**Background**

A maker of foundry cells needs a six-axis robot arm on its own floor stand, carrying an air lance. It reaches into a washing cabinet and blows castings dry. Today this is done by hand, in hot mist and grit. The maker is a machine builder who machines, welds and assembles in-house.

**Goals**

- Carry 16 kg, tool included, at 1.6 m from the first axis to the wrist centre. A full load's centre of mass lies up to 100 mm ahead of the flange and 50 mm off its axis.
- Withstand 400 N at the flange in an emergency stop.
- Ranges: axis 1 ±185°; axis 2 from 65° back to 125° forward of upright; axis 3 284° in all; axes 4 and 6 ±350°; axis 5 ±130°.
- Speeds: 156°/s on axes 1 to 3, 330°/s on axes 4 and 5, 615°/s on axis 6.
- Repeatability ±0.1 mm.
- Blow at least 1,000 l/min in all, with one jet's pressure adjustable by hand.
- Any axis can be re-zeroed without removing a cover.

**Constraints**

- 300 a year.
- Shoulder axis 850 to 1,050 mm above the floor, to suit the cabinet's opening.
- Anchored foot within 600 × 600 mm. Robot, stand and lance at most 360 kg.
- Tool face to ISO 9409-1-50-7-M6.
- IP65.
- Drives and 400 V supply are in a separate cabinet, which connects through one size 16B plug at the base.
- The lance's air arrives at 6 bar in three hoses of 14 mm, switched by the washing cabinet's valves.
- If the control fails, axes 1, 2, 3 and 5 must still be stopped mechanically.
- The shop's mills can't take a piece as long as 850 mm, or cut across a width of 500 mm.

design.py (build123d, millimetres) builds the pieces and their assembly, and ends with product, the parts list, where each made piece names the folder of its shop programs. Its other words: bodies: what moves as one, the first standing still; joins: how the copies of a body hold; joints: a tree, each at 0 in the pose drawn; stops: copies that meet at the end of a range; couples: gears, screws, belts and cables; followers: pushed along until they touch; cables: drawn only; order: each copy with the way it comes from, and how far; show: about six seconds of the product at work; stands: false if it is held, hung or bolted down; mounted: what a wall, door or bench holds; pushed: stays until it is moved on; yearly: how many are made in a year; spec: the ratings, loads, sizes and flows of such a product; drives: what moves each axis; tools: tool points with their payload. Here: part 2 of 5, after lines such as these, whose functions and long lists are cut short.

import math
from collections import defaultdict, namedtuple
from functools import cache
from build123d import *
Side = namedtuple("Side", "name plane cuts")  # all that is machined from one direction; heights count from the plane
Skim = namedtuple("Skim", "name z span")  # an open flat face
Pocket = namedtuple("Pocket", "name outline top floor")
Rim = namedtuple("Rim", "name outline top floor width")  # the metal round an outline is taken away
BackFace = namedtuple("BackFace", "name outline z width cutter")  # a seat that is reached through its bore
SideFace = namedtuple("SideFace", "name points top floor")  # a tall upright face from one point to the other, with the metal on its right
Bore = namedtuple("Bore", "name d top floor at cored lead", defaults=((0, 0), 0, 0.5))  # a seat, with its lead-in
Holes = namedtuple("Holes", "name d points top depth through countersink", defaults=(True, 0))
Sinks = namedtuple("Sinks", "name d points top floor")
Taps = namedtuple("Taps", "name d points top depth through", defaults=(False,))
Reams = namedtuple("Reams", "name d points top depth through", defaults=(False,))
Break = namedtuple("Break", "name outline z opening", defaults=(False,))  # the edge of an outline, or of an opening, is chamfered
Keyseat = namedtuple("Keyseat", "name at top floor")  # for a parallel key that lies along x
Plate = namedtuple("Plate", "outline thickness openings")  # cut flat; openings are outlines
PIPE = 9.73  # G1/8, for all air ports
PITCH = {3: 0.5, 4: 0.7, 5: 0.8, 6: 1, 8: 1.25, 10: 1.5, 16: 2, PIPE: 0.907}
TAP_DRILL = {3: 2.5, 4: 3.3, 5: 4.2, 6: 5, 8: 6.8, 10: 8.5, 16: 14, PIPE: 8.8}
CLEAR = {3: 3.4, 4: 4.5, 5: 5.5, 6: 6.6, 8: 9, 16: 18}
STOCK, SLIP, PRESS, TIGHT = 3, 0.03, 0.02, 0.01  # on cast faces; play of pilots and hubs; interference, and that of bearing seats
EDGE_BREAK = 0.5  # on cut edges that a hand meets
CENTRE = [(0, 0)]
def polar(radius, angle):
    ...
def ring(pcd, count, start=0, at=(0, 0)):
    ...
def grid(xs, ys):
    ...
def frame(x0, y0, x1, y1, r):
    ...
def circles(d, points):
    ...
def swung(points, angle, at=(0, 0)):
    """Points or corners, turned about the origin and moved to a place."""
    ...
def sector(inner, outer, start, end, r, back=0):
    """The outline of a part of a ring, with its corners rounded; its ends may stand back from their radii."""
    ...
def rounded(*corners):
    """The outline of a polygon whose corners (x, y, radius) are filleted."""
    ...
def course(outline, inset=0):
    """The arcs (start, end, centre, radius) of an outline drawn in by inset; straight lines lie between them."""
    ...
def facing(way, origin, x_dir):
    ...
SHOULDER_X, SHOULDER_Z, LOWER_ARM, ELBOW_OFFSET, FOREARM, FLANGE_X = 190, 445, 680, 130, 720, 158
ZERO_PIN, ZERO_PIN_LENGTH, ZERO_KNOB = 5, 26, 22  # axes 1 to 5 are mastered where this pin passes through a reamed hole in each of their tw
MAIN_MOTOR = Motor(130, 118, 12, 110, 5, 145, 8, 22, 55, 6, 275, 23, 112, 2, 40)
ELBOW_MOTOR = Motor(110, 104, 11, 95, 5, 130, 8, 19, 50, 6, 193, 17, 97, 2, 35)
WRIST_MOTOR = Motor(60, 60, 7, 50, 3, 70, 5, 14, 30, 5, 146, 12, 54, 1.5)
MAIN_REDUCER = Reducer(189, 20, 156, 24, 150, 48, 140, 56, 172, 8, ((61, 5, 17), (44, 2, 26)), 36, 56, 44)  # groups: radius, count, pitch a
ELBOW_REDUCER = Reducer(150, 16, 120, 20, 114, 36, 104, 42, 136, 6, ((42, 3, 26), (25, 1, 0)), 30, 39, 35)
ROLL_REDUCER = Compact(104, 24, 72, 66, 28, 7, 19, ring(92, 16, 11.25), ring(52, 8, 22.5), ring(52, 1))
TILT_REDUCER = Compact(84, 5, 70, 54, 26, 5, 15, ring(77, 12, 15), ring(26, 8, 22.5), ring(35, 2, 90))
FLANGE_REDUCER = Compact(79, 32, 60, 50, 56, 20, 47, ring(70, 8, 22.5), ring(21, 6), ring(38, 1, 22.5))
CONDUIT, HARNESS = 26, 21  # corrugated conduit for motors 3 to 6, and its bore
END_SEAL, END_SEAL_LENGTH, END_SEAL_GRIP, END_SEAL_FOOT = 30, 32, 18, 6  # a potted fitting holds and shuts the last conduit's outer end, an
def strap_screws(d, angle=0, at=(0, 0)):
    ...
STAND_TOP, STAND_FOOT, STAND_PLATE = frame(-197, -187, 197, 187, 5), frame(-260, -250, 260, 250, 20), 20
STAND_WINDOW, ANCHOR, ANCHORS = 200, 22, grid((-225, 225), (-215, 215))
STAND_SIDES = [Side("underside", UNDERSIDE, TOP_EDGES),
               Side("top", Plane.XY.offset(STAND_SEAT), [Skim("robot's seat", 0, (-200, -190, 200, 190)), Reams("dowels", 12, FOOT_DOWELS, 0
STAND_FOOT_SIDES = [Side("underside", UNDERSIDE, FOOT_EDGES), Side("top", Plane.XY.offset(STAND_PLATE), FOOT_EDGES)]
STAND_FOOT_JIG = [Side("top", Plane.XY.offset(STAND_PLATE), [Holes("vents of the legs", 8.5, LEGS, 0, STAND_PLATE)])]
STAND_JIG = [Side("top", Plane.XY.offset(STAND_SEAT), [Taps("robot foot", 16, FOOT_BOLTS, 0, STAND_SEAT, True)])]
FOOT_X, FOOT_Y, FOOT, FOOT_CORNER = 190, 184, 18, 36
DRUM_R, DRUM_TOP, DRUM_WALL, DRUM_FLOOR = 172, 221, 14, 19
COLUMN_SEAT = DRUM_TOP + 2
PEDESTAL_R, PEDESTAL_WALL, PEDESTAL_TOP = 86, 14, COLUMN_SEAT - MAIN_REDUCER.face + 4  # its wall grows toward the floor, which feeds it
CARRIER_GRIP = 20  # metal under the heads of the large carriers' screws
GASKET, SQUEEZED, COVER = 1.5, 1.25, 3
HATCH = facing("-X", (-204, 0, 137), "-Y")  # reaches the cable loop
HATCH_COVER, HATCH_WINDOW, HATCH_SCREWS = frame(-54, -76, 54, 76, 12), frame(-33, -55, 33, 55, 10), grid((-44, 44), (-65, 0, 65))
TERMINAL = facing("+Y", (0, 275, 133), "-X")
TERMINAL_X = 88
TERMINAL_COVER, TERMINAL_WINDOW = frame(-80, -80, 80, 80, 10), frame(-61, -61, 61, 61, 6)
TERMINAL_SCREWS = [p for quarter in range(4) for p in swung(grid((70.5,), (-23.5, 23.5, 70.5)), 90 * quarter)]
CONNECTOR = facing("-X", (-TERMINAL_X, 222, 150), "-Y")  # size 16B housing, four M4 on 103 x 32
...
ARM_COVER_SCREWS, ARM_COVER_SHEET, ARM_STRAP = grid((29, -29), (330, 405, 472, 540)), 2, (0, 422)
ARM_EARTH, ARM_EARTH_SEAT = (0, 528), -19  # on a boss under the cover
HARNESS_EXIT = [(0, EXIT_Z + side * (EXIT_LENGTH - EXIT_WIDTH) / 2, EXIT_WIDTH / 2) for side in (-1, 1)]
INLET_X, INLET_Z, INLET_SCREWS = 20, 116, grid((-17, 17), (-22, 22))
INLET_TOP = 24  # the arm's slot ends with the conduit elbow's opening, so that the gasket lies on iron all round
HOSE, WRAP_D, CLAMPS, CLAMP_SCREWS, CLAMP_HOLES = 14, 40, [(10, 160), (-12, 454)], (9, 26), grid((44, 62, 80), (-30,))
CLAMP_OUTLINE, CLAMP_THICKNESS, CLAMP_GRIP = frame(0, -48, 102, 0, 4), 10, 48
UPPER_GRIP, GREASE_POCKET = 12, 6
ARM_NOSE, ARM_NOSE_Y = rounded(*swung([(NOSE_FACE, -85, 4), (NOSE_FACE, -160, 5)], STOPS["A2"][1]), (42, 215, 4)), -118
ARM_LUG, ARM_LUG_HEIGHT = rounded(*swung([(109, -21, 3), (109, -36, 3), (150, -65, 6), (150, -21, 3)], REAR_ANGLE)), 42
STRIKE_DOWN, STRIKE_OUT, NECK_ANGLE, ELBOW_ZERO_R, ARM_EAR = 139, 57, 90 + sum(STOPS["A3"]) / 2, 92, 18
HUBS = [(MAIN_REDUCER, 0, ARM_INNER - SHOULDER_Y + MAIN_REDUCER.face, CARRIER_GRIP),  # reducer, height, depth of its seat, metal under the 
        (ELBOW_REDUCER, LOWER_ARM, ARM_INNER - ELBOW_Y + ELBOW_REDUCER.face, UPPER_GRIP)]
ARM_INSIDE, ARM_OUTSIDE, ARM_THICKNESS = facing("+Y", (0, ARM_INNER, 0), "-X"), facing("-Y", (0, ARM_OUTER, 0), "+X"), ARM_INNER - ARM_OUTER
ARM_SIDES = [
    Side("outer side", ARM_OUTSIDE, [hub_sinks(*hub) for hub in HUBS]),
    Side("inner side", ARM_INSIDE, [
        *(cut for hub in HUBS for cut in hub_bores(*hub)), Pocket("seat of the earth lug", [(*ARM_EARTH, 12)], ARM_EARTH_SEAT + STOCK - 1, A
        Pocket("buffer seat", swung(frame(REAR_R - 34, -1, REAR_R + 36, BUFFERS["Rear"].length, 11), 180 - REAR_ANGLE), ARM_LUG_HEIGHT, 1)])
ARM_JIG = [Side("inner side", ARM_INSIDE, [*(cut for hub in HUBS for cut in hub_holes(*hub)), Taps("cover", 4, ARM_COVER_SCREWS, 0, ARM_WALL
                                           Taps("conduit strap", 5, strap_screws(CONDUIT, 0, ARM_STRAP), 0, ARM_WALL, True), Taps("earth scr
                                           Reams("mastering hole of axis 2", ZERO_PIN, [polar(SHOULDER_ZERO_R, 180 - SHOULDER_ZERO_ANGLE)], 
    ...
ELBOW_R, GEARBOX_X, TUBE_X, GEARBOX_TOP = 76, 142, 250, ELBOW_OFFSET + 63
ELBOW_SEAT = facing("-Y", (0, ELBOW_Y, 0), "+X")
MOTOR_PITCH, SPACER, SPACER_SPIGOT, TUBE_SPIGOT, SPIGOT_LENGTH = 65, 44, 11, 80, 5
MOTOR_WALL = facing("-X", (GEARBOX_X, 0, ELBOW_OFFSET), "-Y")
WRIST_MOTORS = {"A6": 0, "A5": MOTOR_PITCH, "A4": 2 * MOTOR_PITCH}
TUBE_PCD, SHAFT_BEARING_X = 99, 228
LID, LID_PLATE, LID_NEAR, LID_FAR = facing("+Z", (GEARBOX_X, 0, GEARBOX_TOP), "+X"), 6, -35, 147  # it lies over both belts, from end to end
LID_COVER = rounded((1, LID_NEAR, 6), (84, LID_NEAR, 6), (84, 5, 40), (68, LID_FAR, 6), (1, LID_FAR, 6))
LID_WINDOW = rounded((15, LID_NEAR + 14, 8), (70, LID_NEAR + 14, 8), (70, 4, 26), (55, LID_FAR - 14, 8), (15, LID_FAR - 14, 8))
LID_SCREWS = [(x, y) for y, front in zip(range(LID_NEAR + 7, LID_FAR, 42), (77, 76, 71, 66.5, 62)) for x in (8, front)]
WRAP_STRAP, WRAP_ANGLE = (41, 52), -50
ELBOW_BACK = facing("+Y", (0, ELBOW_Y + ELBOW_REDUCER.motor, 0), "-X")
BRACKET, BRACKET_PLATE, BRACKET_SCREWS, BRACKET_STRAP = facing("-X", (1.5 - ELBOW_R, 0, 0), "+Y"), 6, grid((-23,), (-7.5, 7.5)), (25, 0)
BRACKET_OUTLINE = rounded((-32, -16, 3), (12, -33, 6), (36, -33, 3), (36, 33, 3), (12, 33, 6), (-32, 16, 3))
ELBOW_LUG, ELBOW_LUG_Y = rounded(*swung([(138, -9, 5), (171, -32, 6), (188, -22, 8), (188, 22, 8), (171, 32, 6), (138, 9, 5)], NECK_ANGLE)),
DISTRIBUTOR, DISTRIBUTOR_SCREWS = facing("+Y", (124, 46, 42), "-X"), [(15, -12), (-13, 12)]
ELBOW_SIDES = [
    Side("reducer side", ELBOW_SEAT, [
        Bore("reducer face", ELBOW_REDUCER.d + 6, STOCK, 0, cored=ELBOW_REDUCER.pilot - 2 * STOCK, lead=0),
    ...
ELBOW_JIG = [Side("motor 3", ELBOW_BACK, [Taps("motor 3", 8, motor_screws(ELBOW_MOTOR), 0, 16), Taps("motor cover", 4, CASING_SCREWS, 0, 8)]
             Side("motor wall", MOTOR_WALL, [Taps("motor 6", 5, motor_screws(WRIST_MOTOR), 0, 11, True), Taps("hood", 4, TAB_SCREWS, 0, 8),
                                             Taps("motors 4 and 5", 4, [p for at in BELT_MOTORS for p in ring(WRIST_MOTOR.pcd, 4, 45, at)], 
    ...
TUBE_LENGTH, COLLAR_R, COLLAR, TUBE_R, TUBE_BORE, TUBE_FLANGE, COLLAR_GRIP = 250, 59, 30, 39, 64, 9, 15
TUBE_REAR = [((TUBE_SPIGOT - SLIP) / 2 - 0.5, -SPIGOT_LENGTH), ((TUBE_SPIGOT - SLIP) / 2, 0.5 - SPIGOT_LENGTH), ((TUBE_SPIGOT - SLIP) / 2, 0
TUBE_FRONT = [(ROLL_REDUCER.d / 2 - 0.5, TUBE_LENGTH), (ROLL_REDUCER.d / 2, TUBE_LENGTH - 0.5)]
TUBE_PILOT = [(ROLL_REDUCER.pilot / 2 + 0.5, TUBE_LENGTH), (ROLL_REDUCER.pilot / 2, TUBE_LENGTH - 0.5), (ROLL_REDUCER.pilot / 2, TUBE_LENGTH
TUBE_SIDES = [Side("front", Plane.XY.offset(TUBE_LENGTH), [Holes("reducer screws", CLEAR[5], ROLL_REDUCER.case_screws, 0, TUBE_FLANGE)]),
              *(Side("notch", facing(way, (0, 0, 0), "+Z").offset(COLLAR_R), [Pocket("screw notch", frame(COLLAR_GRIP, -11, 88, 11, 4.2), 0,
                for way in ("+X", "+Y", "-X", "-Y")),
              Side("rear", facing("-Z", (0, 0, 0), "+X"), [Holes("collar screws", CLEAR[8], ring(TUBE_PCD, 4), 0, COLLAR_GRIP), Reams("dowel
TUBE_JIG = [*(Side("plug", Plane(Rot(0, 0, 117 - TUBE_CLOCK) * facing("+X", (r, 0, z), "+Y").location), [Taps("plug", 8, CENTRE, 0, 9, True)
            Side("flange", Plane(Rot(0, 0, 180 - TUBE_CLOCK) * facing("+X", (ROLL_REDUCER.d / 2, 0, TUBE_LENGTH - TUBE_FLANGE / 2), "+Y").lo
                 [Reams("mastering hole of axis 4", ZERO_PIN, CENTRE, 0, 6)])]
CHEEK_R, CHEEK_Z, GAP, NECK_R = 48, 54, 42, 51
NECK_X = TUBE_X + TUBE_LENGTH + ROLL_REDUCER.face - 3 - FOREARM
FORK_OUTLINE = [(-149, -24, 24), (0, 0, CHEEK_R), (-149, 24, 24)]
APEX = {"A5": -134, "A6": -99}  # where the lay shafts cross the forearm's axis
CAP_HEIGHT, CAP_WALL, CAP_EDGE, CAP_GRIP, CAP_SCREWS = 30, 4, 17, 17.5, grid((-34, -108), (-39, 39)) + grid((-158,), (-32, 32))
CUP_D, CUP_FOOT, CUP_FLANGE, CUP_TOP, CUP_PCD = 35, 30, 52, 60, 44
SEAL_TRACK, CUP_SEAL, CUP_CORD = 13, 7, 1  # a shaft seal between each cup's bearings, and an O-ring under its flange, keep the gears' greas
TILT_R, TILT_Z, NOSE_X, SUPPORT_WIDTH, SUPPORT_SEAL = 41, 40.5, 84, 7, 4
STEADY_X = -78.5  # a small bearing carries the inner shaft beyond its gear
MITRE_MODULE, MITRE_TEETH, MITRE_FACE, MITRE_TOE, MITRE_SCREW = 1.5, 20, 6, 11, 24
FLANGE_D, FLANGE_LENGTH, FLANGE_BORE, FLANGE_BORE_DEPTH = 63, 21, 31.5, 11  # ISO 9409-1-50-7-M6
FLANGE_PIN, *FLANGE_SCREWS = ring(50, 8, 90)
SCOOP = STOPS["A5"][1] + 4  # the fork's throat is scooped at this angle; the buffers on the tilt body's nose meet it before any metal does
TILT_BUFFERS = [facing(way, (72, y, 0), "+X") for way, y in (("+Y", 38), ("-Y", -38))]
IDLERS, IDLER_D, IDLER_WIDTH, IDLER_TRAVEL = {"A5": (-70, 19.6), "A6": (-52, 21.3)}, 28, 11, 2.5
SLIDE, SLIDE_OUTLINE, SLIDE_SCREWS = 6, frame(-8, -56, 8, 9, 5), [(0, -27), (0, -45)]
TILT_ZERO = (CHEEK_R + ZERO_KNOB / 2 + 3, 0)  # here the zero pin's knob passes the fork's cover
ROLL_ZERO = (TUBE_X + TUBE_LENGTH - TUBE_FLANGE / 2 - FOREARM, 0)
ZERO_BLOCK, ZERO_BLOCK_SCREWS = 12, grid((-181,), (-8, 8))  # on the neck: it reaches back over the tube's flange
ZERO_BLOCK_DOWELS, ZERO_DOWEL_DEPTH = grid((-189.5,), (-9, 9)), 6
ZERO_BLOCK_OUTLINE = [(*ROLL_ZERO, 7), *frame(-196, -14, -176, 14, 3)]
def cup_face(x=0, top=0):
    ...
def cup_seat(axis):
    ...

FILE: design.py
FORK_SIDES = [
    Side("axis 5 side", facing("+Z", (0, 0, CHEEK_Z), "+X"), [
        Skim("cover face", 0, (-175, -50, 50, 50)), *cup_seat("A5"),
        Bore("reducer seat", TILT_REDUCER.pilot, 0, GAP - CHEEK_Z - 1), Bore("cup in the far cheek", CUP_D, -CHEEK_Z - GAP, -2 * CHEEK_Z - 1, lead=0),
        Taps("reducer", 3, TILT_REDUCER.case_screws, 0, CHEEK_Z - GAP, True), Taps("cover", 4, CAP_SCREWS, 0, 8.5)]),
    Side("axis 6 side", facing("-Z", (0, 0, -CHEEK_Z), "+X"), [
        Skim("cover face", 0, (NECK_X - 4, -50, TILT_ZERO[0] + 10, 50)), *cup_seat("A6"), *cup_face(), Taps("cover", 4, CAP_SCREWS, 0, 8.5),
        Taps("zero block", 4, ZERO_BLOCK_SCREWS, 0, 9.5), Reams("dowels of the zero block", 4, ZERO_BLOCK_DOWELS, 0, ZERO_DOWEL_DEPTH),
        Reams("mastering hole of axis 5", ZERO_PIN, [TILT_ZERO], 0, CHEEK_Z - GAP, True)]),
    Side("neck", facing("-X", (NECK_X, 0, 0), "+Z"), [
        Skim("neck", 0, (-60, -53, 53, 53)), Bore("carrier seat", ROLL_REDUCER.out, 0, -3, cored=28),
        Bore("way for the gears", 33, -3, -40, cored=28, lead=0), Bore("bearings 6202", 35 - TIGHT, -3, -25, cored=33),
        Holes("lead-in of bearing 686", 15, CENTRE, NECK_X - STEADY_X + 3, 2.4, False), Reams("bearing 686", 13, CENTRE, NECK_X - STEADY_X, 5.3),
        Taps("carrier", 5, ROLL_REDUCER.out_screws, -3, 12), Reams("carrier dowel", 6, ROLL_REDUCER.dowels, -3, 8)])]
FORK_JIG = [Side("grease plug", facing(way, (APEX[axis] - MITRE_SCREW, y, 0), "+X"), [Taps("grease plug", 8, CENTRE, 0, 22, True)])
            for axis, way, y in (("A6", "-Y", -CHEEK_R), ("A5", "+Y", CHEEK_R + 0.5))]
CAP_SIDES = [Side("rim", facing("-Z", (0, 0, 0), "+X"), [Skim("rim", 0, (-175, -50, 50, 50))]),
             Side("outside", Plane.XY.offset(CAP_HEIGHT), [Sinks("screw seats", 8, CAP_SCREWS, 0, CAP_GRIP - CAP_HEIGHT),
                                                           Holes("screws", CLEAR[4], CAP_SCREWS, CAP_GRIP - CAP_HEIGHT, CAP_GRIP)])]
TILT_FACE = CHEEK_Z - TILT_REDUCER.face
TILT_SIDES = [
    Side("nose", facing("+X", (NOSE_X, 0, 0), "+Z"), [
        Skim("nose", 0, (-42, -42, 42, 42)), Bore("reducer seat", FLANGE_REDUCER.pilot, 0, CHEEK_Z - NOSE_X, cored=29),
        *cup_face(top=CHEEK_Z - NOSE_X), Bore("bearing cup", CUP_D, CHEEK_Z - NOSE_X - 0.8 * CUP_CORD, 8 - NOSE_X, cored=29, lead=0.3),
        Taps("reducer", 4, FLANGE_REDUCER.case_screws, 0, 10),
        *(Pocket("buffer seat", swung(frame(-20, TILT_BUFFERS[0].origin.Y, 20, 56, 6.5), angle), 0, -23) for angle in (0, 180))]),
    Side("reducer side", facing("+Z", (0, 0, TILT_Z), "+X"), [
        Skim("side", 0, (-43, -43, 43, 43)), Bore("room for the reducer", TILT_REDUCER.pilot + 2, 0, TILT_FACE + 4 - TILT_Z),
        Bore("carrier seat", TILT_REDUCER.out, TILT_FACE + 4 - TILT_Z, TILT_FACE - TILT_Z),
        Holes("carrier screws", CLEAR[5], TILT_REDUCER.out_screws, TILT_FACE - TILT_Z, 9), Reams("carrier dowels", 6, TILT_REDUCER.dowels, TILT_FACE - TILT_Z, 9, True)]),
    Side("bearing side", facing("-Z", (0, 0, -TILT_Z), "+X"), [
        Skim("side", 0, (-43, -43, 43, 43)), Bore("gear room", 42, 0, 6 - TILT_FACE - TILT_Z, lead=0),
        Bore("bearing 6807 and its seal", 47 - TIGHT, 0, -SUPPORT_SEAL - SUPPORT_WIDTH, cored=42), Reams("mastering hole of axis 5", ZERO_PIN, [TILT_ZERO], 0, 6)])]
TILT_JIG = [Side("buffer", seat, [Taps("buffer", 5, CENTRE, 0, 8, True)]) for seat in TILT_BUFFERS]
TILT_PORTS = [  # new grease goes in at one, across the gears, and drives the old out at the other
    Side("grease plug", facing(way, (0, y, -8), "+X"), [Holes("grease way", TAP_DRILL[8], CENTRE, 0, 21), Taps("grease plug", 8, CENTRE, 0, 12)]) for way, y in (("+Y", TILT_R), ("-Y", -TILT_R))]
CUP_SIDES = [Side("flange", Plane.XY.offset(CUP_TOP), [Holes("screws", CLEAR[4], ring(CUP_PCD, 4, 45), 0, CUP_TOP - CHEEK_Z)])]
FLANGE_SIDES = [Side("back", facing("-Z", (0, 0, -FLANGE_LENGTH), "+Y"), [
    Bore("carrier seat", FLANGE_REDUCER.out, 0, -3), Reams("carrier dowel", 6, [p[::-1] for p in FLANGE_REDUCER.dowels], -3, 5.5)]), Side("tool face", Plane.XY, [
    Bore("centring bore", FLANGE_BORE, 0, -FLANGE_BORE_DEPTH), Taps("tool", 6, FLANGE_SCREWS, 0, 10), Reams("locating pin", 6, [FLANGE_PIN], 0, 7),
    Holes("carrier screws", CLEAR[5], FLANGE_REDUCER.out_screws, -FLANGE_BORE_DEPTH, FLANGE_LENGTH - FLANGE_BORE_DEPTH - 3)])]
FLANGE_ZERO = 112.5  # from the locating pin: here the zero pin stands clear of the tool, as a pointer over a notch in the reducer's case
FLANGE_JIG = [Side("rim", Plane(Rot(0, 0, FLANGE_ZERO) * facing("+Y", (0, FLANGE_D / 2, 7 - FLANGE_LENGTH), "+X").location), [
    Reams("mastering hole of axis 6", ZERO_PIN, CENTRE, 0, 6)])]

# ---------------------------------------------------------------- wrist drive train
BELT_PITCH, BELT_BACK, PITCH_LINE = 5, 1.7, 0.57  # HTD 5M
TOOTH_GAP = [(-0.6, 0, 1.6), (-0.6, -2.14, -0.5), (1, -2.6, 0.5), (1, 2.6, 0.5), (-0.6, 2.14, -0.5)]  # from the tip circle: round bottom, flared flanks, rounded tips
# Every hub is keyed, and its set screw bears on the key. The standard keyseats of their diameters would cut through the hollow shafts' walls, so all shafts
# have this one key, and the hubs are ordered with a keyway to suit it; at peak torque it presses the hollow shafts' hubs with 35 MPa.
SHAFT_KEY, KEY_LENGTH, KEY_SEAT = 3, 12, 1.8  # DIN 6885 A
Pulley = namedtuple("Pulley", "teeth bore hub width key screw")
PULLEYS = {"Motor pulley 4": Pulley(28, 14, 29, 18, WRIST_MOTOR.key, 4), "Motor pulley 5": Pulley(28, 14, 8, 12, WRIST_MOTOR.key, 4),
           "Shaft pulley 4": Pulley(28, 24, 8, 18, SHAFT_KEY, 4), "Shaft pulley 5": Pulley(28, 15, 8, 12, SHAFT_KEY, 4),
           "Wrist pulley": Pulley(20, 10, 6, 10, SHAFT_KEY, 3)}
BELT_X = {"A5": 154, "A4": 175}  # where the teeth of the elbow's pulleys begin
WRIST_PULLEY_Z, PULLEY_FLANGE = 60.5, 2
LAY_END = WRIST_PULLEY_Z + PULLEYS["Wrist pulley"].hub + PULLEYS["Wrist pulley"].width
LAY_JIG = [Side("pulley end", Plane.XY.offset(LAY_END), [Taps("end screw", 3, CENTRE, 0, 7.5)])]
MITRES, SHIM = {8: (8, 20, 39), 10: (10, 22, 29), 15: (15, 26, 35)}, 1  # bore, hub, mounting distance; each gear thrusts on a bearing through a shim, which is chosen for the backlash
Belt = namedtuple("Belt", "length width teeth centres idler", defaults=(None,))
BELTS = {"Motor belt 4": Belt(400, 15, 28, WRIST_MOTORS["A4"]), "Motor belt 5": Belt(270, 9, 28, WRIST_MOTORS["A5"]),
         "Tilt belt": Belt(370, 9, 20, APEX["A5"], IDLERS["A5"]), "Flange belt": Belt(300, 9, 20, APEX["A6"], IDLERS["A6"])}
NEEDLE_D, NEEDLE_WIDTH, THRUST_D, THRUST_WIDTH = 12, 10, 16, 5  # the inner shaft runs on a thrust bearing and in two needle bearings, whose seals keep the grease in the fork
MIDDLE_REAR, MIDDLE_FRONT = 146, FOREARM + APEX["A6"] - MITRES[8][2] - SHIM - THRUST_WIDTH
Shaft = namedtuple("Shaft", "steps bore keys seats tracks", defaults=((), ()))  # steps, seats of needle bearings from an end, ground tracks of seals: (diameter, from, to); keys: (diameter, middle)
CUP_TRACK = (SEAL_TRACK, 39, 46)
CUP_STEPS = [(10 + TIGHT, 11, 38), (SEAL_TRACK - 0.8, 38, 38), CUP_TRACK, (14, 47, 50)]  # a cone leads the seal's lip onto its track
SHAFTS = {"Outer shaft": Shaft([(24, 175, 201), (24.8, 201, SHAFT_BEARING_X - 1), (25 + TIGHT, SHAFT_BEARING_X, 240), (26, 240, 476), (25, 476, 506)], 18, [(24, 193), (25, 484)]),
          "Middle shaft": Shaft([(15 + TIGHT, MIDDLE_REAR, 174), (16, 174, 528), (15 + TIGHT, 528, MIDDLE_FRONT)], 9, [(15, 167), (15, 559)],
                                [(NEEDLE_D, MIDDLE_REAR, MIDDLE_REAR + NEEDLE_WIDTH), (NEEDLE_D, MIDDLE_FRONT, MIDDLE_FRONT - NEEDLE_WIDTH)]),
          "Inner shaft": Shaft([(8, 130, FOREARM + STEADY_X), (6 + TIGHT / 2, FOREARM + STEADY_X, FOREARM + STEADY_X + 5)], 0, [(8, 138), (8, 597)]),
          "Lay shaft": Shaft([*CUP_STEPS, (10 + TIGHT, 50, LAY_END)], 0, [(10, 22), (10, 67)], tracks=[CUP_TRACK]),
          "Flange shaft": Shaft([*CUP_STEPS, (10 + TIGHT, 50, 95)], 0, [(10, 22), (10, 86)], tracks=[CUP_TRACK])}
BEARINGS = {"686": (6, 13, 5), "6000": (10, 26, 8), "6202": (15, 35, 11), "6802": (15, 24, 5), "6005": (25, 47, 12), "6807": (35, 47, SUPPORT_WIDTH)}


def tip_radius(teeth):
    return round(teeth * BELT_PITCH / (2 * math.pi) - PITCH_LINE, 2)


def flange_radius(pulley):
    return round(tip_radius(pulley.teeth) + 2)


def hub_radius(pulley):
    return round(tip_radius(pulley.teeth) - 3.5)


def key_outline(x=0, y=0):
    return [(x + side * (KEY_LENGTH - SHAFT_KEY) / 2, y, SHAFT_KEY / 2) for side in (-1, 1)]


def shaft_sides(shaft):
    return [Side("keyseats", facing("+X", (0, 0, 0), "+Z"), [Keyseat("keyseat", (z, 0), d / 2, d / 2 - KEY_SEAT) for d, z in shaft.keys])]


# ---------------------------------------------------------------- air lance, from the flange: x along the bar, z out of the flange
ADAPTER, ADAPTER_TOP, ADAPTER_SPIGOT, ADAPTER_GRIP = 14, 52, 5, 7.5
ADAPTER_OUTLINE, ADAPTER_SCREWS = frame(-38, -50, 94, ADAPTER_TOP, 6), FLANGE_SCREWS[::2]
BAR_FROM, BAR_TO, BAR_LOW, BAR_HIGH, BAR = -362, 196, -55, 25, 25
BAR_SCREWS, NOZZLE_Y, NOZZLE_XS = grid((18, 78), (3, -33)), -20, (-332, -272, -212)
BAR_DOWELS = [(-26, -40), (56, 14)]  # they put the bar back in its place after a tool change
BAR_INLET, YOKE_SCREWS, UNION_SCREW = -242, grid((150, 180), (4,)), (-120, -12)  # with the air ways
SHELF_OUTLINE, SHELF, SHELF_SCREWS, REGULATOR_X = frame(-35, -36, 90, 12, 10), 12, grid((-15, 76), (-ADAPTER / 2,)), 40
REGULATOR_SCREWS = [(REGULATOR_X + x, y - 12) for x, y in REGULATOR_FEET]
YOKE, YOKE_TOP, HEAD_Z = 40, 20, ADAPTER - 20
YOKE_OUTLINE = rounded((134, -12, 4), (268, -12, 11), (268, -80, 6), (430, -80, 4), (430, -56, 4), (372, -56, 14),
                       (372, -8, 14), (430, -8, 4), (430, YOKE_TOP, 4), (134, YOKE_TOP, 4))
RISERS, RISER_D, RISER_BORE, RISER_SEAT, BLOCK_LOW = (248, 388), 16, 8, 10, 146
BOND = 0.05  # play for the retaining compound that holds and seals risers and top stay
RISER_LENGTH = BLOCK_LOW - YOKE_TOP + 2 * RISER_SEAT
BLOCK_FROM, BLOCK_TO, BLOCK_HEIGHT = -14, 36, 56  # about its riser
STAY_D, STAY_Y, TOP_STAY_Y, STAY_SEAT = 14, 82, 44, 8
STAY_LENGTH, TOP_STAY_LENGTH = 190, RISERS[1] - RISERS[0] + BLOCK_FROM - BLOCK_TO + 2 * STAY_SEAT
SHAFTS |= {"Stay": Shaft([(STAY_D, 0, STAY_LENGTH)], 0, []),
           **{name: Shaft([(d - 2 - BOND, 0.5, seat), (d, seat, length - seat), (d - 2 - BOND, length - seat, length - 0.5)], bore, [])
              for name, d, bore, seat, length in (("Riser", RISER_D, RISER_BORE, RISER_SEAT, RISER_LENGTH), ("Top stay", STAY_D, 0, STAY_SEAT, TOP_STAY_LENGTH))}}
ADAPTER_SIDES = [
    Side("bar side", Plane.XY.offset(ADAPTER), [
        Skim("plate", 0, (-42, -54, 98, 56)), Rim("outside", ADAPTER_OUTLINE, 0, -ADAPTER - 1, 8),
        Sinks("screw seats", 11, ADAPTER_SCREWS, 0, ADAPTER_GRIP - ADAPTER), Holes("flange screws", CLEAR[6], ADAPTER_SCREWS, ADAPTER_GRIP - ADAPTER, ADAPTER_GRIP),
        Reams("locating pin", 6, [FLANGE_PIN], 0, ADAPTER, True), Taps("bar", 8, BAR_SCREWS, 0, ADAPTER, True), Reams("bar dowels", 6, BAR_DOWELS, 0, 8)]),
    Side("flange side", facing("-Z", (0, 0, -ADAPTER_SPIGOT), "+X"), [
        Skim("plate", 0, (-42, -56, 98, 54)), Rim("spigot", [(0, 0, (FLANGE_BORE - SLIP) / 2)], 0, -ADAPTER_SPIGOT, 98)])]
ADAPTER_JIG = [Side("top edge", facing("+Y", (0, ADAPTER_TOP, 0), "+X"), [Taps("shelf", 6, SHELF_SCREWS, 0, 15)])]
BAR_EDGES = [Break("bar", frame(BAR_FROM, low, BAR_TO, high, 1.1), 0) for low, high in ((BAR_LOW, BAR_HIGH), (-BAR_HIGH, -BAR_LOW))]
BAR_SIDES = [
    Side("front", Plane.XY.offset(BAR), [Holes("adapter screws", CLEAR[8], BAR_SCREWS, 0, BAR), Taps("nozzles", PIPE, grid(NOZZLE_XS, (NOZZLE_Y,)), 0, 10, True), BAR_EDGES[0]]),
    Side("back", facing("-Z", (0, 0, 0), "+X"), [Taps("air inlet", PIPE, [(BAR_INLET, -NOZZLE_Y)], 0, 10, True), Taps("yoke", 8, [(x, -y) for x, y in YOKE_SCREWS], 0, 17),
                                                 Taps("clip", 4, [UNION_SCREW], 0, 11), Reams("dowels", 6, [(x, -y) for x, y in BAR_DOWELS], 0, 7), BAR_EDGES[1]])]
BAR_JIG = [Side("end", facing("-X", (BAR_FROM, NOZZLE_Y, BAR / 2), "-Y"), [Taps("plug", 16, CENTRE, 0, 19.5), Holes("air gallery", 11, CENTRE, -20, 132, False)])]
SHELF_JIG = [Side("top", Plane.XY.offset(SHELF), [Holes("adapter screws", CLEAR[6], SHELF_SCREWS, 0, SHELF), Taps("regulator", 4, REGULATOR_SCREWS, 0, SHELF, True)])]
YOKE_PORTS = grid(RISERS, (2,))
YOKE_SIDES = [
    Side("front", Plane.XY.offset(YOKE / 2), [Skim("plate", 0, (130, -84, 434, 24)), Rim("outside", YOKE_OUTLINE, 0, -YOKE - 1, 80),
                                              Holes("bar screws", CLEAR[8], YOKE_SCREWS, 0, YOKE)]),
    Side("back", facing("-Z", (0, 0, -YOKE / 2), "+X"), [Skim("plate", 0, (130, -24, 434, 84)), Taps("air inlets", PIPE, [(x, -y) for x, y in YOKE_PORTS], 0, 17)]),
    Side("top edge", facing("+Y", (0, YOKE_TOP, 0), "+X"), [*(Bore("riser seat", RISER_D - 2, 0, -RISER_SEAT, (x, 0)) for x in RISERS),
                                                            Holes("air ways", 8, grid(RISERS, (0,)), -RISER_SEAT, 8, False)])]
BLOCK_NOZZLE = (0, 22, -YOKE / 2)
BLOCK_SIDES = [
    Side("underside", facing("-Y", (0, 0, 0), "+X"), [Bore("riser seat", RISER_D - 2, 0, -RISER_SEAT), Holes("air way", 8, CENTRE, -RISER_SEAT, 14, False)]),
    Side("back", facing("-Z", BLOCK_NOZZLE, "+X"), [Taps("nozzle", PIPE, CENTRE, 0, 17)]),
    *(Side("end", facing(way, (x, TOP_STAY_Y, 0), "+Y"), [Bore("stay seat", STAY_D - 2, 0, -STAY_SEAT)]) for way, x in (("-X", BLOCK_FROM), ("+X", BLOCK_TO)))]

# ---------------------------------------------------------------- flat pieces
PLATES = {
    "Stand top": Plate(STAND_TOP, STAND_PLATE, circles(STAND_WINDOW, CENTRE)),
    "Stand foot": Plate(STAND_FOOT, STAND_PLATE, circles(ANCHOR, ANCHORS) + circles(STAND_WINDOW, CENTRE)),
    "Hatch cover": Plate(HATCH_COVER, COVER, circles(CLEAR[5], HATCH_SCREWS)),
    "Hatch gasket": Plate(HATCH_COVER, GASKET, circles(CLEAR[5], HATCH_SCREWS) + [HATCH_WINDOW]),
    "Terminal cover": Plate(TERMINAL_COVER, COVER, circles(CLEAR[5], TERMINAL_SCREWS)),
    "Terminal gasket": Plate(TERMINAL_COVER, GASKET, circles(CLEAR[5], TERMINAL_SCREWS) + [TERMINAL_WINDOW]),
    "Junction flange": Plate(BOX_FLANGE, COVER, circles(CLEAR[5], BOX_SCREWS) + [BOX_INSIDE]),
    "Junction rim": Plate(BOX_LID, BOX_RIM, [BOX_WINDOW]),
    "Junction gasket": Plate(BOX_LID, GASKET, circles(CLEAR[4], BOX_LID_SCREWS) + [BOX_WINDOW]),
    "Junction lid": Plate(BOX_LID, COVER, circles(CLEAR[4], BOX_LID_SCREWS)),
    "Pulley flange": Plate([(0, 0, flange_radius(PULLEYS["Wrist pulley"]))], PULLEY_FLANGE, []),
    "Saddle plate": Plate(SADDLE_OUTLINE, SADDLE_PLATE, circles(CLEAR[6], SADDLE_SCREWS[2:])),
    "Zero plate": Plate(ZERO_OUTLINE, COVER, circles(CLEAR[4], ZERO_SCREWS)),
    "Arm cover": Plate(ARM_COVER, ARM_COVER_SHEET, circles(CLEAR[4], ARM_COVER_SCREWS) + circles(CLEAR[5], strap_screws(CONDUIT, 0, ARM_STRAP)) + [HARNESS_EXIT]),
    "Belt cover": Plate(LID_COVER, LID_PLATE, circles(CLEAR[4], LID_SCREWS)),
    "Belt gasket": Plate(LID_COVER, GASKET, circles(CLEAR[4], LID_SCREWS) + [LID_WINDOW]),
    "Loop shelf": Plate(LOOP_SHELF, COVER, circles(CLEAR[4], LOOP_SHELF_SCREWS)),
    "Stop shoe": Plate(frame(-SHOE_WIDTH / 2, -SHOE_HEIGHT / 2, SHOE_WIDTH / 2, SHOE_HEIGHT / 2, 2), SHOE, []),
    "Conduit bracket": Plate(BRACKET_OUTLINE, BRACKET_PLATE, []),
    "Idler slide": Plate(SLIDE_OUTLINE, SLIDE, [[(x, y + shift, CLEAR[4] / 2) for shift in (-IDLER_TRAVEL, IDLER_TRAVEL)] for x, y in SLIDE_SCREWS]),
    "Zero block": Plate(ZERO_BLOCK_OUTLINE, ZERO_BLOCK, []),
    "Hose guide": Plate(CLAMP_OUTLINE, CLAMP_THICKNESS, []),
    "Regulator shelf": Plate(SHELF_OUTLINE, SHELF, [])}
RIM_JIG = [Side("top", Plane.XY.offset(BOX_RIM), [Taps("lid", 4, BOX_LID_SCREWS, 0, BOX_RIM, True)])]
PULLEY_FLANGE_JIG = [Side("top", Plane.XY.offset(PULLEY_FLANGE), [Holes("end screw", CLEAR[3], CENTRE, 0, PULLEY_FLANGE, countersink=6.72)])]  # ISO 10642
SHOE_JIG = [Side("face", Plane.XY.offset(SHOE), [Holes("screws", CLEAR[5], SHOE_SCREWS, 0, SHOE, countersink=11.2)])]
SADDLE_JIG = [Side("top", Plane.XY.offset(SADDLE_PLATE), [Taps("rear saddle", 6, SADDLE_SCREWS[:2], 0, SADDLE_PLATE, True)])]
TERMINAL_JIG = [Side("outside", Plane.XY.offset(COVER), [Reams("clinch standoffs", 4.2, BOARD_HOLES, 0, COVER, True)])]
LID_JIG = [Side("top", Plane.XY.offset(LID_PLATE), [Taps("hose strap", 5, strap_screws(WRAP_D, WRAP_ANGLE, WRAP_STRAP), 0, LID_PLATE, True)])]
BRACKET_JIG = [Side("top", Plane.XY.offset(BRACKET_PLATE), [Holes("screws", CLEAR[5], BRACKET_SCREWS, 0, BRACKET_PLATE, countersink=11.2),
                                                            Taps("conduit fitting", 5, strap_screws(END_SEAL, 90, BRACKET_STRAP), 0, BRACKET_PLATE, True)])]
SLIDE_JIG = [Side("top", Plane.XY.offset(SLIDE), [Taps("idler", 6, CENTRE, 0, SLIDE, True)])]
ZERO_BLOCK_JIG = [Side("top", Plane.XY.offset(ZERO_BLOCK), [Holes("screws", CLEAR[4], ZERO_BLOCK_SCREWS, 0, ZERO_BLOCK), Reams("dowels", 4, ZERO_BLOCK_DOWELS, 0, ZERO_BLOCK, True),
                                                            Reams("mastering hole of axis 4", ZERO_PIN, [ROLL_ZERO], 0, ZERO_BLOCK, True)])]


# ================================================================ building blocks; some return a shape, others work on the piece that is being built
CUT = Mode.SUBTRACT


def wire(outline, inset=0):
    if len(outline) == 1:
        x, y, r = outline[0]
        return Wire.make_circle(r - inset, Plane((x, y, 0)))
    arcs, edges = course(outline, inset), []
    for (_, last, _, _), (start, end, _, _) in zip(arcs[-1:] + arcs[:-1], arcs):
        edges += [Edge.make_line(last, start), Edge.make_tangent_arc(start, Vector(start) - Vector(last), end)]
    return Wire(edges)


def slab(plane, outline, start, end, draft=0, edge=0, inset=0):
    """An outline drawn from one height to another; it narrows by the draft, and its far edge is rounded."""
    way = plane.z_dir * math.copysign(1, end - start)
    face = plane.offset(start) * Face(wire(outline, inset))
    face = face if face.normal_at().dot(way) > 0 else -face
    solid = Solid.extrude_taper(face, face.normal_at() * abs(end - start), draft) if draft else Solid.extrude(face, way * abs(end - start))
    return round_end(solid, way, edge) if edge else solid


def round_end(solid, way, radius):
    return solid.fillet(radius, solid.faces().filter_by(Axis((0, 0, 0), way)).sort_by(Axis((0, 0, 0), way))[-1].edges())


def pad(plane, outline, start, end, draft=0, edge=0, inset=0, mode=Mode.ADD):
    add(slab(plane, outline, start, end, draft, edge, inset), mode=mode)


def lofted(plane, sections, ruled=False):
    return Solid.make_loft([plane.offset(height) * wire(outline) for height, outline in sections], ruled)


def turned(profile, plane=Plane.XY, mode=Mode.ADD):
    """A closed profile of (radius, height) or (radius, height, fillet) revolved about the plane's normal."""
    face = Face(Wire.make_polygon([(p[0], 0, p[1]) for p in profile]))
    for r, z, radius in (p for p in profile if len(p) == 3):
        face = face.fillet_2d(radius, [face.vertices().sort_by_distance((r, 0, z))[0]])
    add(plane * Solid.revolve(face, 360, Axis.Z), mode=mode)


def rod(d, start, end, plane=Plane.XY, points=CENTRE, mode=Mode.ADD):
    add([plane * Pos(x, y, min(start, end)) * Solid.make_cylinder(d / 2, abs(end - start)) for x, y in points], mode=mode)

def block(x0, y0, z0, x1, y1, z1, mode=Mode.ADD):
    add(Solid.make_box(x1 - x0, y1 - y0, z1 - z0, Plane((x0, y0, z0))), mode=mode)


def prism(points, start, end, plane=Plane.XY, mode=Mode.ADD):
    add(plane * Solid.extrude(Face(Wire.make_polygon([(x, y, start) for x, y in points])), (0, 0, end - start)), mode=mode)


def hexagon(across, start, end, mode=Mode.ADD):
    prism(ring(across / math.cos(math.pi / 6), 6), start, end, mode=mode)


def ridge(plane, height):
    """Gives draft to a face across the parting: it is highest along the plane's x and falls away to both sides."""
    eaves = height - 300 * math.tan(math.radians(1.2))
    prism([(-300, eaves), (0, height), (300, eaves), (300, height + 60), (-300, height + 60)], -300, 300, Plane(plane.origin, plane.y_dir, plane.x_dir), CUT)


def blend(part, radius):
    """Fillets the corner between the last feature and what was there."""
    fillet(part.edges(Select.NEW), radius)


def drilling(cut):
    """Diameter of a hole's drill, the depth of its full diameter, and the length of its 118 degree point."""
    if isinstance(cut, Taps):
        d, depth = TAP_DRILL[cut.d], cut.depth + (3.6 if cut.through else 2.5) * PITCH[cut.d]
    elif isinstance(cut, Reams):
        d, depth = cut.d - 0.2, cut.depth + (1.5 if cut.through else 0.5)
    else:
        d, depth = cut.d, cut.depth + 0.2 * cut.through
    return d, depth, d / 2 / math.tan(math.radians(59))


def room_of(cut):
    """The solids that a machining feature takes away."""
    spun = lambda profile: Solid.revolve(Face(Wire.make_polygon([(r, 0, z) for r, z in profile])), 360, Axis.Z)
    if isinstance(cut, Skim):
        return [slab(Plane.XY, frame(*cut.span, 1), cut.z, cut.z + 12)]
    if isinstance(cut, Pocket):
        return [slab(Plane.XY, cut.outline, cut.floor, cut.top + 1)]
    if isinstance(cut, Keyseat):
        return [slab(Plane.XY, key_outline(*cut.at), cut.floor, cut.top + 1)]
    if isinstance(cut, BackFace):
        return [slab(Plane.XY, cut.outline, cut.z, cut.z - cut.width)]
    if isinstance(cut, SideFace):
        a, b = (Vector(*p, cut.floor) for p in cut.points)
        return [Solid.make_box((b - a).length, 12, cut.top - cut.floor, Plane(a, b - a, (0, 0, 1)))]
    if isinstance(cut, Break):
        low, high = cut.z - EDGE_BREAK, cut.z + EDGE_BREAK
        if cut.opening:
            return [slab(Plane.XY, cut.outline, high, low - EDGE_BREAK, 45, inset=-2 * EDGE_BREAK)]
        return [slab(Plane.XY, cut.outline, low - EDGE_BREAK, cut.z, inset=-2 * EDGE_BREAK) - slab(Plane.XY, cut.outline, low - EDGE_BREAK, high, 45, inset=-EDGE_BREAK)]
    if isinstance(cut, Rim):
        return [slab(Plane.XY, [(0, 0, 1000)], cut.floor, cut.top) - slab(Plane.XY, cut.outline, cut.floor, cut.top)]
    r = cut.d / 2
    if isinstance(cut, Bore):
        mouth = [(r, cut.top - cut.lead), (r + cut.lead, cut.top), (0, cut.top)] if cut.lead else [(r, cut.top), (0, cut.top)]
        return [Pos(*cut.at) * spun([(0, cut.floor), (r, cut.floor), *mouth])]
    if isinstance(cut, Sinks):
        profile = [(0, 0), (r, 0), (r, cut.floor - cut.top), (0, cut.floor - cut.top)]
    else:
        d, depth, point = drilling(cut)
        sized = cut.depth + cut.through * (2 * PITCH[cut.d] if isinstance(cut, Taps) else 1)
        step = [] if isinstance(cut, Holes) else [(r, -sized), (d / 2, -sized)]
        sunk = getattr(cut, "countersink", 0) / 2
        mouth = [(sunk + 1, 1), (r, r - sunk)] if sunk else [(r, 1)]
        profile = [(0, 1), *mouth, *step, (d / 2, -depth), (0, -depth - point)]
    hole = spun(profile)
    return [Pos(x, y, cut.top) * hole for x, y in cut.points]


def machine(sides):
    for side in sides:
        for cut in side.cuts:
            add([side.plane * solid for solid in room_of(cut)], mode=CUT)


# ================================================================ castings: the pattern's form, the core's room, the machined piece
@cache
def base_form():
    with BuildPart() as foot:
        for end in (-FOOT_X, FOOT_X):
            pad(Plane.YZ, frame(-FOOT_Y, -5.5, FOOT_Y, FOOT + 3.5, 5), 0, end, 1)
        pad(Plane.XY, frame(-FOOT_X, -FOOT_Y - 1, FOOT_X, FOOT_Y + 1, FOOT_CORNER), -10, 30, mode=Mode.INTERSECT)
    with BuildPart() as box:  # for connector and board
        for end in (-TERMINAL_X, TERMINAL_X):
            pad(Plane.YZ, frame(120, 46, TERMINAL.origin.Y + STOCK + 1.5, 219, 9), 0, end, 1, 6)
    with BuildPart() as p:
        turned([(0, 10), (DRUM_R + 7, 10), (DRUM_R + 7, FOOT - 1), (DRUM_R, FOOT + 6, 12), (DRUM_R, DRUM_TOP + 30), (0, DRUM_TOP + 30)])
        pad(HATCH, frame(-60, -88, 60, 82, 16), -70, STOCK, 1.5, 3)
        blend(p, 14)
        add(box.part)
        blend(p, 5)
        ridge(facing("+Z", (0, 0, DRUM_TOP), "+Y"), 5.8)
        add(foot.part)
        prism([(-1.5, 1 - DRUM_R), (0, -DRUM_R - 1.5), (1.5, 1 - DRUM_R)], FOOT + 12, DRUM_TOP + 1)  # parting seam
    return p.part


@cache
def base_cores():
    with BuildPart() as loop:
        turned([(0, PEDESTAL_TOP + STOCK), (PEDESTAL_R, PEDESTAL_TOP + STOCK, 3), (PEDESTAL_R + 8, DRUM_FLOOR, 10),
                (DRUM_R - DRUM_WALL - 1, DRUM_FLOOR, 10), (DRUM_R - DRUM_WALL + 1, DRUM_TOP + 30), (0, DRUM_TOP + 36)])
        pad(HATCH, HATCH_WINDOW, -60, 25)
        pad(Plane.XY, sector(LEDGE_R - STOCK, DRUM_R - 2, 180 - LEDGE_HALF, 180 + LEDGE_HALF, 8), TRACK_FLOOR + TRACK_DEPTH, LEDGE_LOW, edge=7, mode=CUT)  # ledge of the stop
        pad(Plane.XY, track_arc(TRACK_WIDTH - 2 * STOCK, LEDGE_HALF + 5, 5, 180), DRUM_TOP, TRACK_FLOOR + STOCK, edge=3)
        pad(TERMINAL, frame(-78, -74, 78, 76, 10), BOX_FLOOR, -17, 0, 5)
        pad(TERMINAL, frame(-50, -72, 62, 16, 14), -135, -80)
        pad(TERMINAL, TERMINAL_WINDOW, -20, 30)
        pad(CONNECTOR, CONNECTOR_WINDOW, -15, 20, 1)
    with BuildPart() as pedestal:
        ceiling = PEDESTAL_TOP - CARRIER_GRIP - 6
        turned([(0, -43), (PEDESTAL_R - 8, -40), (PEDESTAL_R - PEDESTAL_WALL, ceiling, 3), (0, ceiling)])
    return [loop.part, pedestal.part]


def casting(form, cores, sides):
    with BuildPart() as p:
        add(form)
        for core in cores:
            add(core, mode=CUT)
        machine(sides)
    return p.part


def make_base():
    return casting(base_form(), base_cores(), BASE_SIDES + BASE_JIG)


@cache
def column_form():
    tower = [(78, 244, 12), (150, 244, 12), (250, 262, -84), (SHOULDER_X, SHOULDER_Z, SHOULDER_R), (80, 478, 14)]
    with BuildPart() as shoulder:
        pad(Plane.XZ, tower, 0, -SHOULDER_Y - 2, 2, 6)
        pad(Plane.XZ, tower, 0, -TUB_Y + 12, 2)
        pad(Plane.YZ, rounded((TUB_Y, 225, 1), (150, 225, 1), (150, 600, 1), (11, 600, 1), (11, 450, 200)), 0, 320, mode=CUT)
        pad(Plane.XZ, [(108, 286, 14), (140, 286, 12), (250, 262, -96), (SHOULDER_X, SHOULDER_Z, 93)], -11, -80, -2, mode=CUT)  # recess for motor 2
        turned([(0, -5), (98, -5), (97, STOCK), (0, STOCK)], SHOULDER_SEAT)
    with BuildPart() as lugs:  # for the junction box and the conduit's saddles
        pad(Plane.XY, rounded((-191, 0, 60), (-189, -60, 8), (-66, -63, 12), (-62, -169, 6), (-27, -169, 6), (-23, 0, 60), (-25, 64, 4), (-189, 60, 8)),
            COLUMN_SEAT - 9, LUG_TOP + 9)
        ridge(Plane.XY, LUG_TOP + 5.5)
    with BuildPart() as p:
        turned([(0, COLUMN_SEAT - 9), (DISC_R, COLUMN_SEAT - 9), (DISC_R, DISC_TOP, 8), (0, DISC_TOP + 19)])
        flank = [(-104, 44, 10), (-75, TUB_Y, 10), (84, TUB_Y, 16)]
        pad(Plane.XY, rounded((-105, 0, 60), *((x, -y, r) for x, y, r in flank), (86, 0, 60), *flank[::-1]), DISC_TOP - 5, 520)
        blend(p, 14)
        for side in (-1, 1):  # the cheeks sweep down to the rear
            pad(Plane.XZ, rounded((-130, 354, 4), (-90, 354, 60), (16, 396, 150), (56, 506, 10), (110, 506, 4), (110, 540, 4), (-130, 540, 4)), 0, side * 90, -1.2, mode=CUT)
        add(shoulder.part)
        add(lugs.part)
        blend(p, 3)
        pad(Plane.XZ, frame(-12, COLUMN_SEAT - 9, 12, COLUMN_SEAT + EAR, 4), 10 - DISC_R, TURN_ZERO[1] - 10, 1.5, 3)  # mastering ears
        pad(Plane.XZ, swung([(SHOULDER_R - 12, 0, 22), (SHOULDER_ZERO_R, 0, 10)], SHOULDER_ZERO_ANGLE, (SHOULDER_X, SHOULDER_Z)), 0, -EAR_Y, 1.5, 2)
        pad(Plane.XZ, ANVIL, 0, TUB_Y + 1, ANVIL_DRAFT)
        ridge(TURN_SEAT, 5.8)
        rear, front = PIN_HOLDER.origin.X - 5.5, FRONT_BUFFER.origin.X + 5.5
        pad(Plane.XZ, rounded((rear, 332, 9), (132, 318, 22), (136, 282, 10), (front, 282, 8), (front, 338, 8), (112, 369, 14), (rear, 369, 8)), 0, 120, 1.5, 4)  # stop
    return p.part


def reducer_core(reducer, motor, seat, far):
    with BuildPart() as p:
        turned([(0, 32), (reducer.pilot / 2 - STOCK - 1, 30), (reducer.pilot / 2 - STOCK, 0), (reducer.pilot / 2 - STOCK - 0.5, -reducer.back - 1, 3),
                (motor.spigot / 2 - STOCK, -reducer.back - 1), (motor.spigot / 2 - STOCK, -reducer.motor), (motor.spigot / 2 - STOCK - 1, -far), (0, -far)], seat)
    return p.part


@cache
def column_cores():
    with BuildPart() as well:
        pad(Plane.XY, rounded((-97, -40, 6), (-71, -66.5, 6), (68, -66.5, 12), (68, 66.5, 12), (-71, 66.5, 6), (-97, 40, 6)), WELL_FLOOR, 540)
        pad(Plane.XY, frame(-65.5, -65.5, 65.5, 65.5, 33), WELL_FLOOR, WELL_FLOOR + 2 + STOCK, mode=CUT)
        pad(Plane.YZ, frame(-30, WELL_FLOOR - 2, 30, 540, 12), -108, -90)  # notch for the leads of motor 1
        for side in (-1, 1):
            pad(Plane.XZ, DRAIN, side * (TUB_Y - 11), side * (TUB_Y + 3), 1.5)
        add(reducer_core(MAIN_REDUCER, MAIN_MOTOR, TURN_SEAT, 70))
    with BuildPart() as relief:
        for end, edge in ((34, 5), (-40, 0)):
            pad(Plane.XZ, [(108, 286, 12), (140, 286, 10), (163, 330, 9), (108, 358, 12)], -11, end, 3, edge)
    low, high = COLUMN_SEAT - STOCK, LUG_TOP + STOCK
    with BuildPart() as riser:  # both its prints run to the parting
        rod(RISER_HOLE, -30, 150, RISER)
        pad(Plane.XY, [(0, 0, 200)], low - 1, high + 1, mode=Mode.INTERSECT)
        add(lofted(Plane.XZ, [(0, frame(-138, low - 28, -76, low, 2)), (-80, frame(-136, low - 26, -78, low, 2))], True))
        add(lofted(Plane.XZ, [(-y, frame(-173 + draft, high, -116 - draft, high + 26 - draft, 2)) for y, draft in ((26, 1), (0, 0), (-42, 1))], True))
    return [well.part, reducer_core(MAIN_REDUCER, MAIN_MOTOR, SHOULDER_SEAT, 85), relief.part, riser.part]


def make_column():
    return casting(column_form(), column_cores(), COLUMN_SIDES + COLUMN_JIG + COLUMN_OUTLETS)


def arm_outline():
    flank = [(WAIST + 900, 256, -900), (WAIST + 1 + 700, 500, -700)]
    return [(0, 0, LOWER_HUB), *flank, (0, LOWER_ARM, UPPER_HUB), *((-x, z, r) for x, z, r in reversed(flank))]


@cache
def arm_form():
    with BuildPart() as p:
        pad(Plane.XZ, arm_outline(), -ARM_PARTING, -ARM_OUTER, 12, 11)
        pad(Plane.XZ, arm_outline(), -ARM_PARTING, -ARM_INNER, 3, 6)
        for end in (ARM_NOSE_Y, ARM_INNER):
            pad(Plane.XZ, ARM_NOSE, -ARM_PARTING, -end, 1.2, 2)
        pad(Plane.XZ, ARM_LUG, 4 - ARM_INNER, -ARM_INNER - ARM_LUG_HEIGHT, 1.2)
        for end in (ARM_INNER - ARM_EAR, ARM_INNER):  # mastering ear
            pad(Plane.XZ, swung([(UPPER_HUB - 16, 0, 24), (ELBOW_ZERO_R, 0, 10)], NECK_ANGLE, (0, LOWER_ARM)), -ARM_PARTING, -end, 3, 1.5)
        for channel in CHANNELS:
            pad(Plane.XZ, channel, 1 - ARM_OUTER, -ARM_OUTER - CHANNEL, 35, 8, mode=CUT)
        turned([(0, -HUB_RECESS), (51, -HUB_RECESS, 3), (58, 1), (0, 1)], facing("-Y", (0, ARM_OUTER, LOWER_ARM), "+Z"), CUT)
    return p.part


@cache
def arm_cores():
    with BuildPart() as p:
        hollow = rounded((-57, 100, 14), (57, 100, 14), (44, 215, 300), (44, 540, 300), (52, 606, 14), (-52, 606, 14), (-44, 540, 300), (-44, 215, 300))
        pad(Plane.XZ, hollow, ARM_WALL - ARM_INNER, -ARM_OUTER - ARM_WALL, 8, 7)
        for channel in CHANNELS:
            pad(Plane.XZ, channel, 1 - ARM_OUTER - ARM_WALL, -ARM_OUTER - CHANNEL - ARM_WALL, 35, 8, -4, CUT)
        for low, high in ARM_WINDOWS:
            pad(Plane.XZ, [(0, low, 21), (0, high, 21)], ARM_WALL + 2 - ARM_INNER, -ARM_INNER - 28, 2)
        pad(Plane.XZ, [(INLET_X, INLET_Z - 2, 11), (INLET_X, INLET_Z + INLET_TOP - 11, 11)], -ARM_OUTER - 14, -ARM_OUTER + 20, 2)
        pad(ARM_INSIDE, [(*ARM_EARTH, 11)], -ARM_THICKNESS, ARM_EARTH_SEAT + 2, 3, mode=CUT)  # earth boss
    with BuildPart() as hubs:
        for reducer, z, depth, _ in HUBS:
            r = reducer.out / 2 - STOCK
            turned([(0, 28), (r - 1.5, 28), (r, 0), (r - 1, STOCK - depth, 3), (16, STOCK - depth), (15, -depth - GREASE_POCKET, 3), (0, -depth - GREASE_POCKET)],
                   facing("+Y", (0, ARM_INNER, z), "-X"))
    return [p.part, *hubs.solids()]


def make_lower_arm():
    return casting(arm_form(), arm_cores(), ARM_SIDES + ARM_JIG)


def gearbox(rows):
    """The elbow's gear case through rows of y, rear x, front x, half height and corner radius."""
    return lofted(Plane.XZ, [(-y, frame(rear, ELBOW_OFFSET - half, front, ELBOW_OFFSET + half, r)) for y, rear, front, half, r in rows])


@cache
def elbow_form():
    neck = [(0, 0, ELBOW_R), (205, 92, 26), (160, 100, 14), (120, 104, -22)]
    widest = (0, 110, 240, 62, 20)
    with BuildPart() as p:
        add(round_end(gearbox([widest, (-22, 110, 238, 60, 20), (-42, 110, 233, 55, 20), (-57, 110, 226, 47, 20)]), (0, -1, 0), 12))
        add(round_end(gearbox([widest, (42, 110, 235, 60, 20), (84, 110, 224, 56, 20), (126, 110, 215, 50, 20), (168, 110, 208, 42, 20)]), (0, 1, 0), 12))
        add(lofted(Plane.XZ, [(-y, frame(120, ELBOW_OFFSET + 8, front, GEARBOX_TOP + stock, 3))  # seat of the belt cover
                              for y, front, stock in ((LID_NEAR - 3, 227.5, 4.2), (0, 228.5, 5), (LID_FAR + 3, 210, 2))], True))
        ridge(facing("-X", MOTOR_WALL.origin, "+Z"), 6)
        pad(Plane.XZ, neck, 0, -ELBOW_Y - 4, 1.5, 10)
        pad(Plane.XZ, [(104, 18, 18), (204, 92, 25), (104, 60, 18)], 0, -DISTRIBUTOR.origin.Y, 3, 8)
        turned([(0, -18), (ELBOW_R - 1.2, -18), (ELBOW_R - 1.7, STOCK), (0, STOCK)], ELBOW_SEAT)
        turned([(0, 200), (48, 200), (COLLAR_R, 232, 20), (COLLAR_R, TUBE_X + 6), (0, TUBE_X + 6)], facing("+X", (0, 0, ELBOW_OFFSET), "-Z"))
        blend(p, 4)
        ridge(facing("+X", (TUBE_X, 0, 0), "+Z"), STOCK + 1)
        pad(Plane.XZ, ELBOW_LUG, 0, -ELBOW_LUG_Y, 1.2, 2)
        pad(Plane.XZ, [(*polar(ELBOW_ZERO_R, NECK_ANGLE), 11)], -ELBOW_Y - 8, -ARM_INNER - 3, 3, 2)  # mastering boss
    return p.part


@cache
def elbow_cores():
    wall = GEARBOX_X + 11
    with BuildPart() as p:
        add(gearbox([(-48, wall, 208, 32, 12), (-8, wall, 222, 49, 12), (34, wall, 220, 50, 12), (76, wall, 215, 48, 12), (118, wall, 207, 43, 12), (158, wall, 200, 33, 10)]))
        rod(WRIST_MOTOR.spigot - 2 * STOCK, -14, 30, MOTOR_WALL, [(-y, 0) for y in WRIST_MOTORS.values()])
        rod(40, 210, TUBE_X + 30, facing("+X", (0, 0, ELBOW_OFFSET), "+Y"))
        pad(LID, LID_WINDOW, -34, 25)
        pad(Plane.XZ, [(104, 16, 14), (190, 92, 16), (168, 92, 12), (142, 88, -12), (86, 58, 12)], -2 + 6, 41, 0, 5)  # the neck is hollow
        pad(Plane.XZ, [(110, 18, 10), (190, 92, 12), (168, 92, 10), (142, 86, -13), (110, 56, 10)], 10, -34, 0, 5)
    with BuildPart() as hub:
        add(reducer_core(ELBOW_REDUCER, ELBOW_MOTOR, ELBOW_SEAT, 60))
        for end in (-ELBOW_BACK.origin.Y - STOCK, -25):  # room for motor 3
            pad(Plane.XZ, [(0, 0, ELBOW_R + 4), (96, -52, 12), (32, 104, 12)], 0, end, 3)
    return [p.part, hub.part]


def make_elbow_housing():
    return casting(elbow_form(), elbow_cores(), ELBOW_SIDES + ELBOW_JIG)


@cache
def tube_form():
    rim, under = ROLL_REDUCER.d / 2 + 2, TUBE_LENGTH - TUBE_FLANGE
    with BuildPart() as p:
        turned([(0, -10), (COLLAR_R + 2, -10), (COLLAR_R + 2, COLLAR - 4), (COLLAR_R - 3, COLLAR + 8, 20),
                (TUBE_R + 1, 88, 80), (TUBE_R - 1, 190, 300), (TUBE_R + 1.5, under - 3.5, 2), (rim, under - 1.5), (rim, TUBE_LENGTH + 5), (0, TUBE_LENGTH + 5)])
        ridge(Plane.XY, TUBE_LENGTH + STOCK)
        ridge(facing("-Z", (0, 0, 0), "+X"), SPIGOT_LENGTH + STOCK)
    return p.part


def tube_cores():
    with BuildPart() as p:
        rod(TUBE_BORE, -40, TUBE_LENGTH + 35)
    return [p.part]


def make_forearm_tube():
    under = TUBE_LENGTH - TUBE_FLANGE
    with BuildPart() as p:
        add(tube_form())
        add(tube_cores(), mode=CUT)
        turned([(0, -SPIGOT_LENGTH), *TUBE_REAR, (COLLAR_R, under - 4), (TUBE_R + 2, under - 4), (TUBE_R + 2, under), (ROLL_REDUCER.d / 2, under),
                *TUBE_FRONT[::-1], *TUBE_PILOT, (0, TUBE_PILOT[-1][1])], mode=Mode.INTERSECT)
        machine(TUBE_SIDES + TUBE_JIG)
    return p.part


@cache
def fork_form():
    with BuildPart() as gap:
        prism([(-46, -60), (-44, 0), (-46, 60), (80, 60), (80, -60)], -GAP - 5, GAP + 5)
        prism([(-60, -GAP - 1.2), (0, -GAP), (60, -GAP - 1.2), (60, GAP + 1.2), (0, GAP), (-60, GAP + 1.2)], -50, 80, Plane.YZ, Mode.INTERSECT)
        for swing in (-SCOOP, SCOOP):  # scoops for the tilt body's nose
            rod(2 * GAP - 1, 0, 160, Plane((0, 0, 0), (0, 0, 1), (*polar(1, swing), 0)))
    with BuildPart() as p:
        pad(Plane.XY, FORK_OUTLINE, -CHEEK_Z - 14, CHEEK_Z + 14)
        turned([(0, NECK_X - 5), (NECK_R, NECK_X - 5), (NECK_R, -176, 30), (44, -120), (0, -120)], facing("+X", (0, 0, 0), "+Z"))
        blend(p, 8)
        pad(Plane.XY, [(CHEEK_R - 20, 0, 20), (*TILT_ZERO, 8)], -CHEEK_Z - 14, 2 - GAP)  # mastering ear
        prism([(-30, -30), (-13, -CHEEK_Z - 4), (13, -CHEEK_Z - 4), (30, -30)], NECK_X - 5, -160, Plane.YZ)  # seat of the zero block
        for side in FORK_SIDES:
            ridge(side.plane, STOCK)
        add(gap.part, mode=CUT)
    return p.part


def fork_cores():
    with BuildPart() as p:
        pad(Plane.XY, [(-150, -22, 14), (-119, -22, 14), (APEX["A6"], 0, 20), (-119, 22, 14), (-150, 22, 14)], 0, 38, 1, 6)
        mirror(about=Plane.XY)
        rod(28, NECK_X - 30, -160, Plane.YZ)
        rod(28, 30, CHEEK_Z + 25, points=[(APEX["A5"], 0)])
        rod(28, -30, -CHEEK_Z - 25, points=[(APEX["A6"], 0)])
    return [p.part]


def make_fork():
    return casting(fork_form(), fork_cores(), FORK_SIDES + FORK_JIG)


@cache
def cap_form():
    with BuildPart() as p:
        pad(Plane.XY, FORK_OUTLINE, -2, CAP_HEIGHT, 3, CAP_EDGE)
    return p.part


def cap_cores():
    with BuildPart() as p:
        pad(Plane.XY, FORK_OUTLINE, -2, CAP_HEIGHT - CAP_WALL, 3, CAP_EDGE - CAP_WALL, CAP_WALL)
        for x, y in CAP_SCREWS:  # bosses that run into the wall
            pad(Plane.XY, [(x, y, 6), (x - 16 * (x < APEX["A5"]), y + math.copysign(16, y), 14)], -2, CAP_HEIGHT, -2, mode=CUT)
        pad(Plane.XY, FORK_OUTLINE, -2, -22, 5, inset=CAP_WALL)
    return [p.part]


def make_fork_cover():
    return casting(cap_form(), cap_cores(), CAP_SIDES)


@cache
def tilt_form():
    with BuildPart() as p:
        rod(2 * TILT_R, -TILT_Z - 12, TILT_Z + 12, facing("+Z", (0, 0, 0), "-X"))
        rod(FLANGE_REDUCER.d, 0, NOSE_X + 5, facing("+X", (0, 0, 0), "+Z"))
        blend(p, 3)
        for side in TILT_SIDES:
            ridge(side.plane, STOCK)
    return p.part


def tilt_cores():
    with BuildPart() as p:
        rod(37, -TILT_Z - 28, TILT_FACE - 8.5)
        turned([(0, 0), (14.5, 0), (14.5, CHEEK_Z + 2.5), (27, CHEEK_Z + 2.5, 3), (27.5, NOSE_X + 28), (0, NOSE_X + 29)], Plane.YZ)
    return [p.part]


def make_tilt_body():
    return casting(tilt_form(), tilt_cores(), TILT_SIDES + TILT_JIG + TILT_PORTS)


# ================================================================ plate and sheet
def plate(name, sides=()):
    outline, thickness, openings = PLATES[name]
    with BuildPart() as p:
        pad(Plane.XY, outline, 0, thickness)
        for opening in openings:
            pad(Plane.XY, opening, 0, thickness, mode=CUT)
        machine(sides)
    return p.part


def make_stand_top():
    return plate("Stand top", STAND_SIDES + STAND_JIG)


def make_stand_foot():
    return plate("Stand foot", STAND_FOOT_SIDES + STAND_FOOT_JIG)


def make_hatch_cover():
    return plate("Hatch cover")


def make_hatch_gasket():
    return plate("Hatch gasket")


def make_terminal_cover():
    return plate("Terminal cover", TERMINAL_JIG)


def make_terminal_gasket():
    return plate("Terminal gasket")


def make_junction_flange():
    return plate("Junction flange")


def make_junction_rim():
    return plate("Junction rim", RIM_JIG)


def make_junction_gasket():
    return plate("Junction gasket")


def make_pulley_flange():
    return plate("Pulley flange", PULLEY_FLANGE_JIG)


def make_junction_lid():
    return plate("Junction lid")


def make_saddle_plate():
    return plate("Saddle plate", SADDLE_JIG)
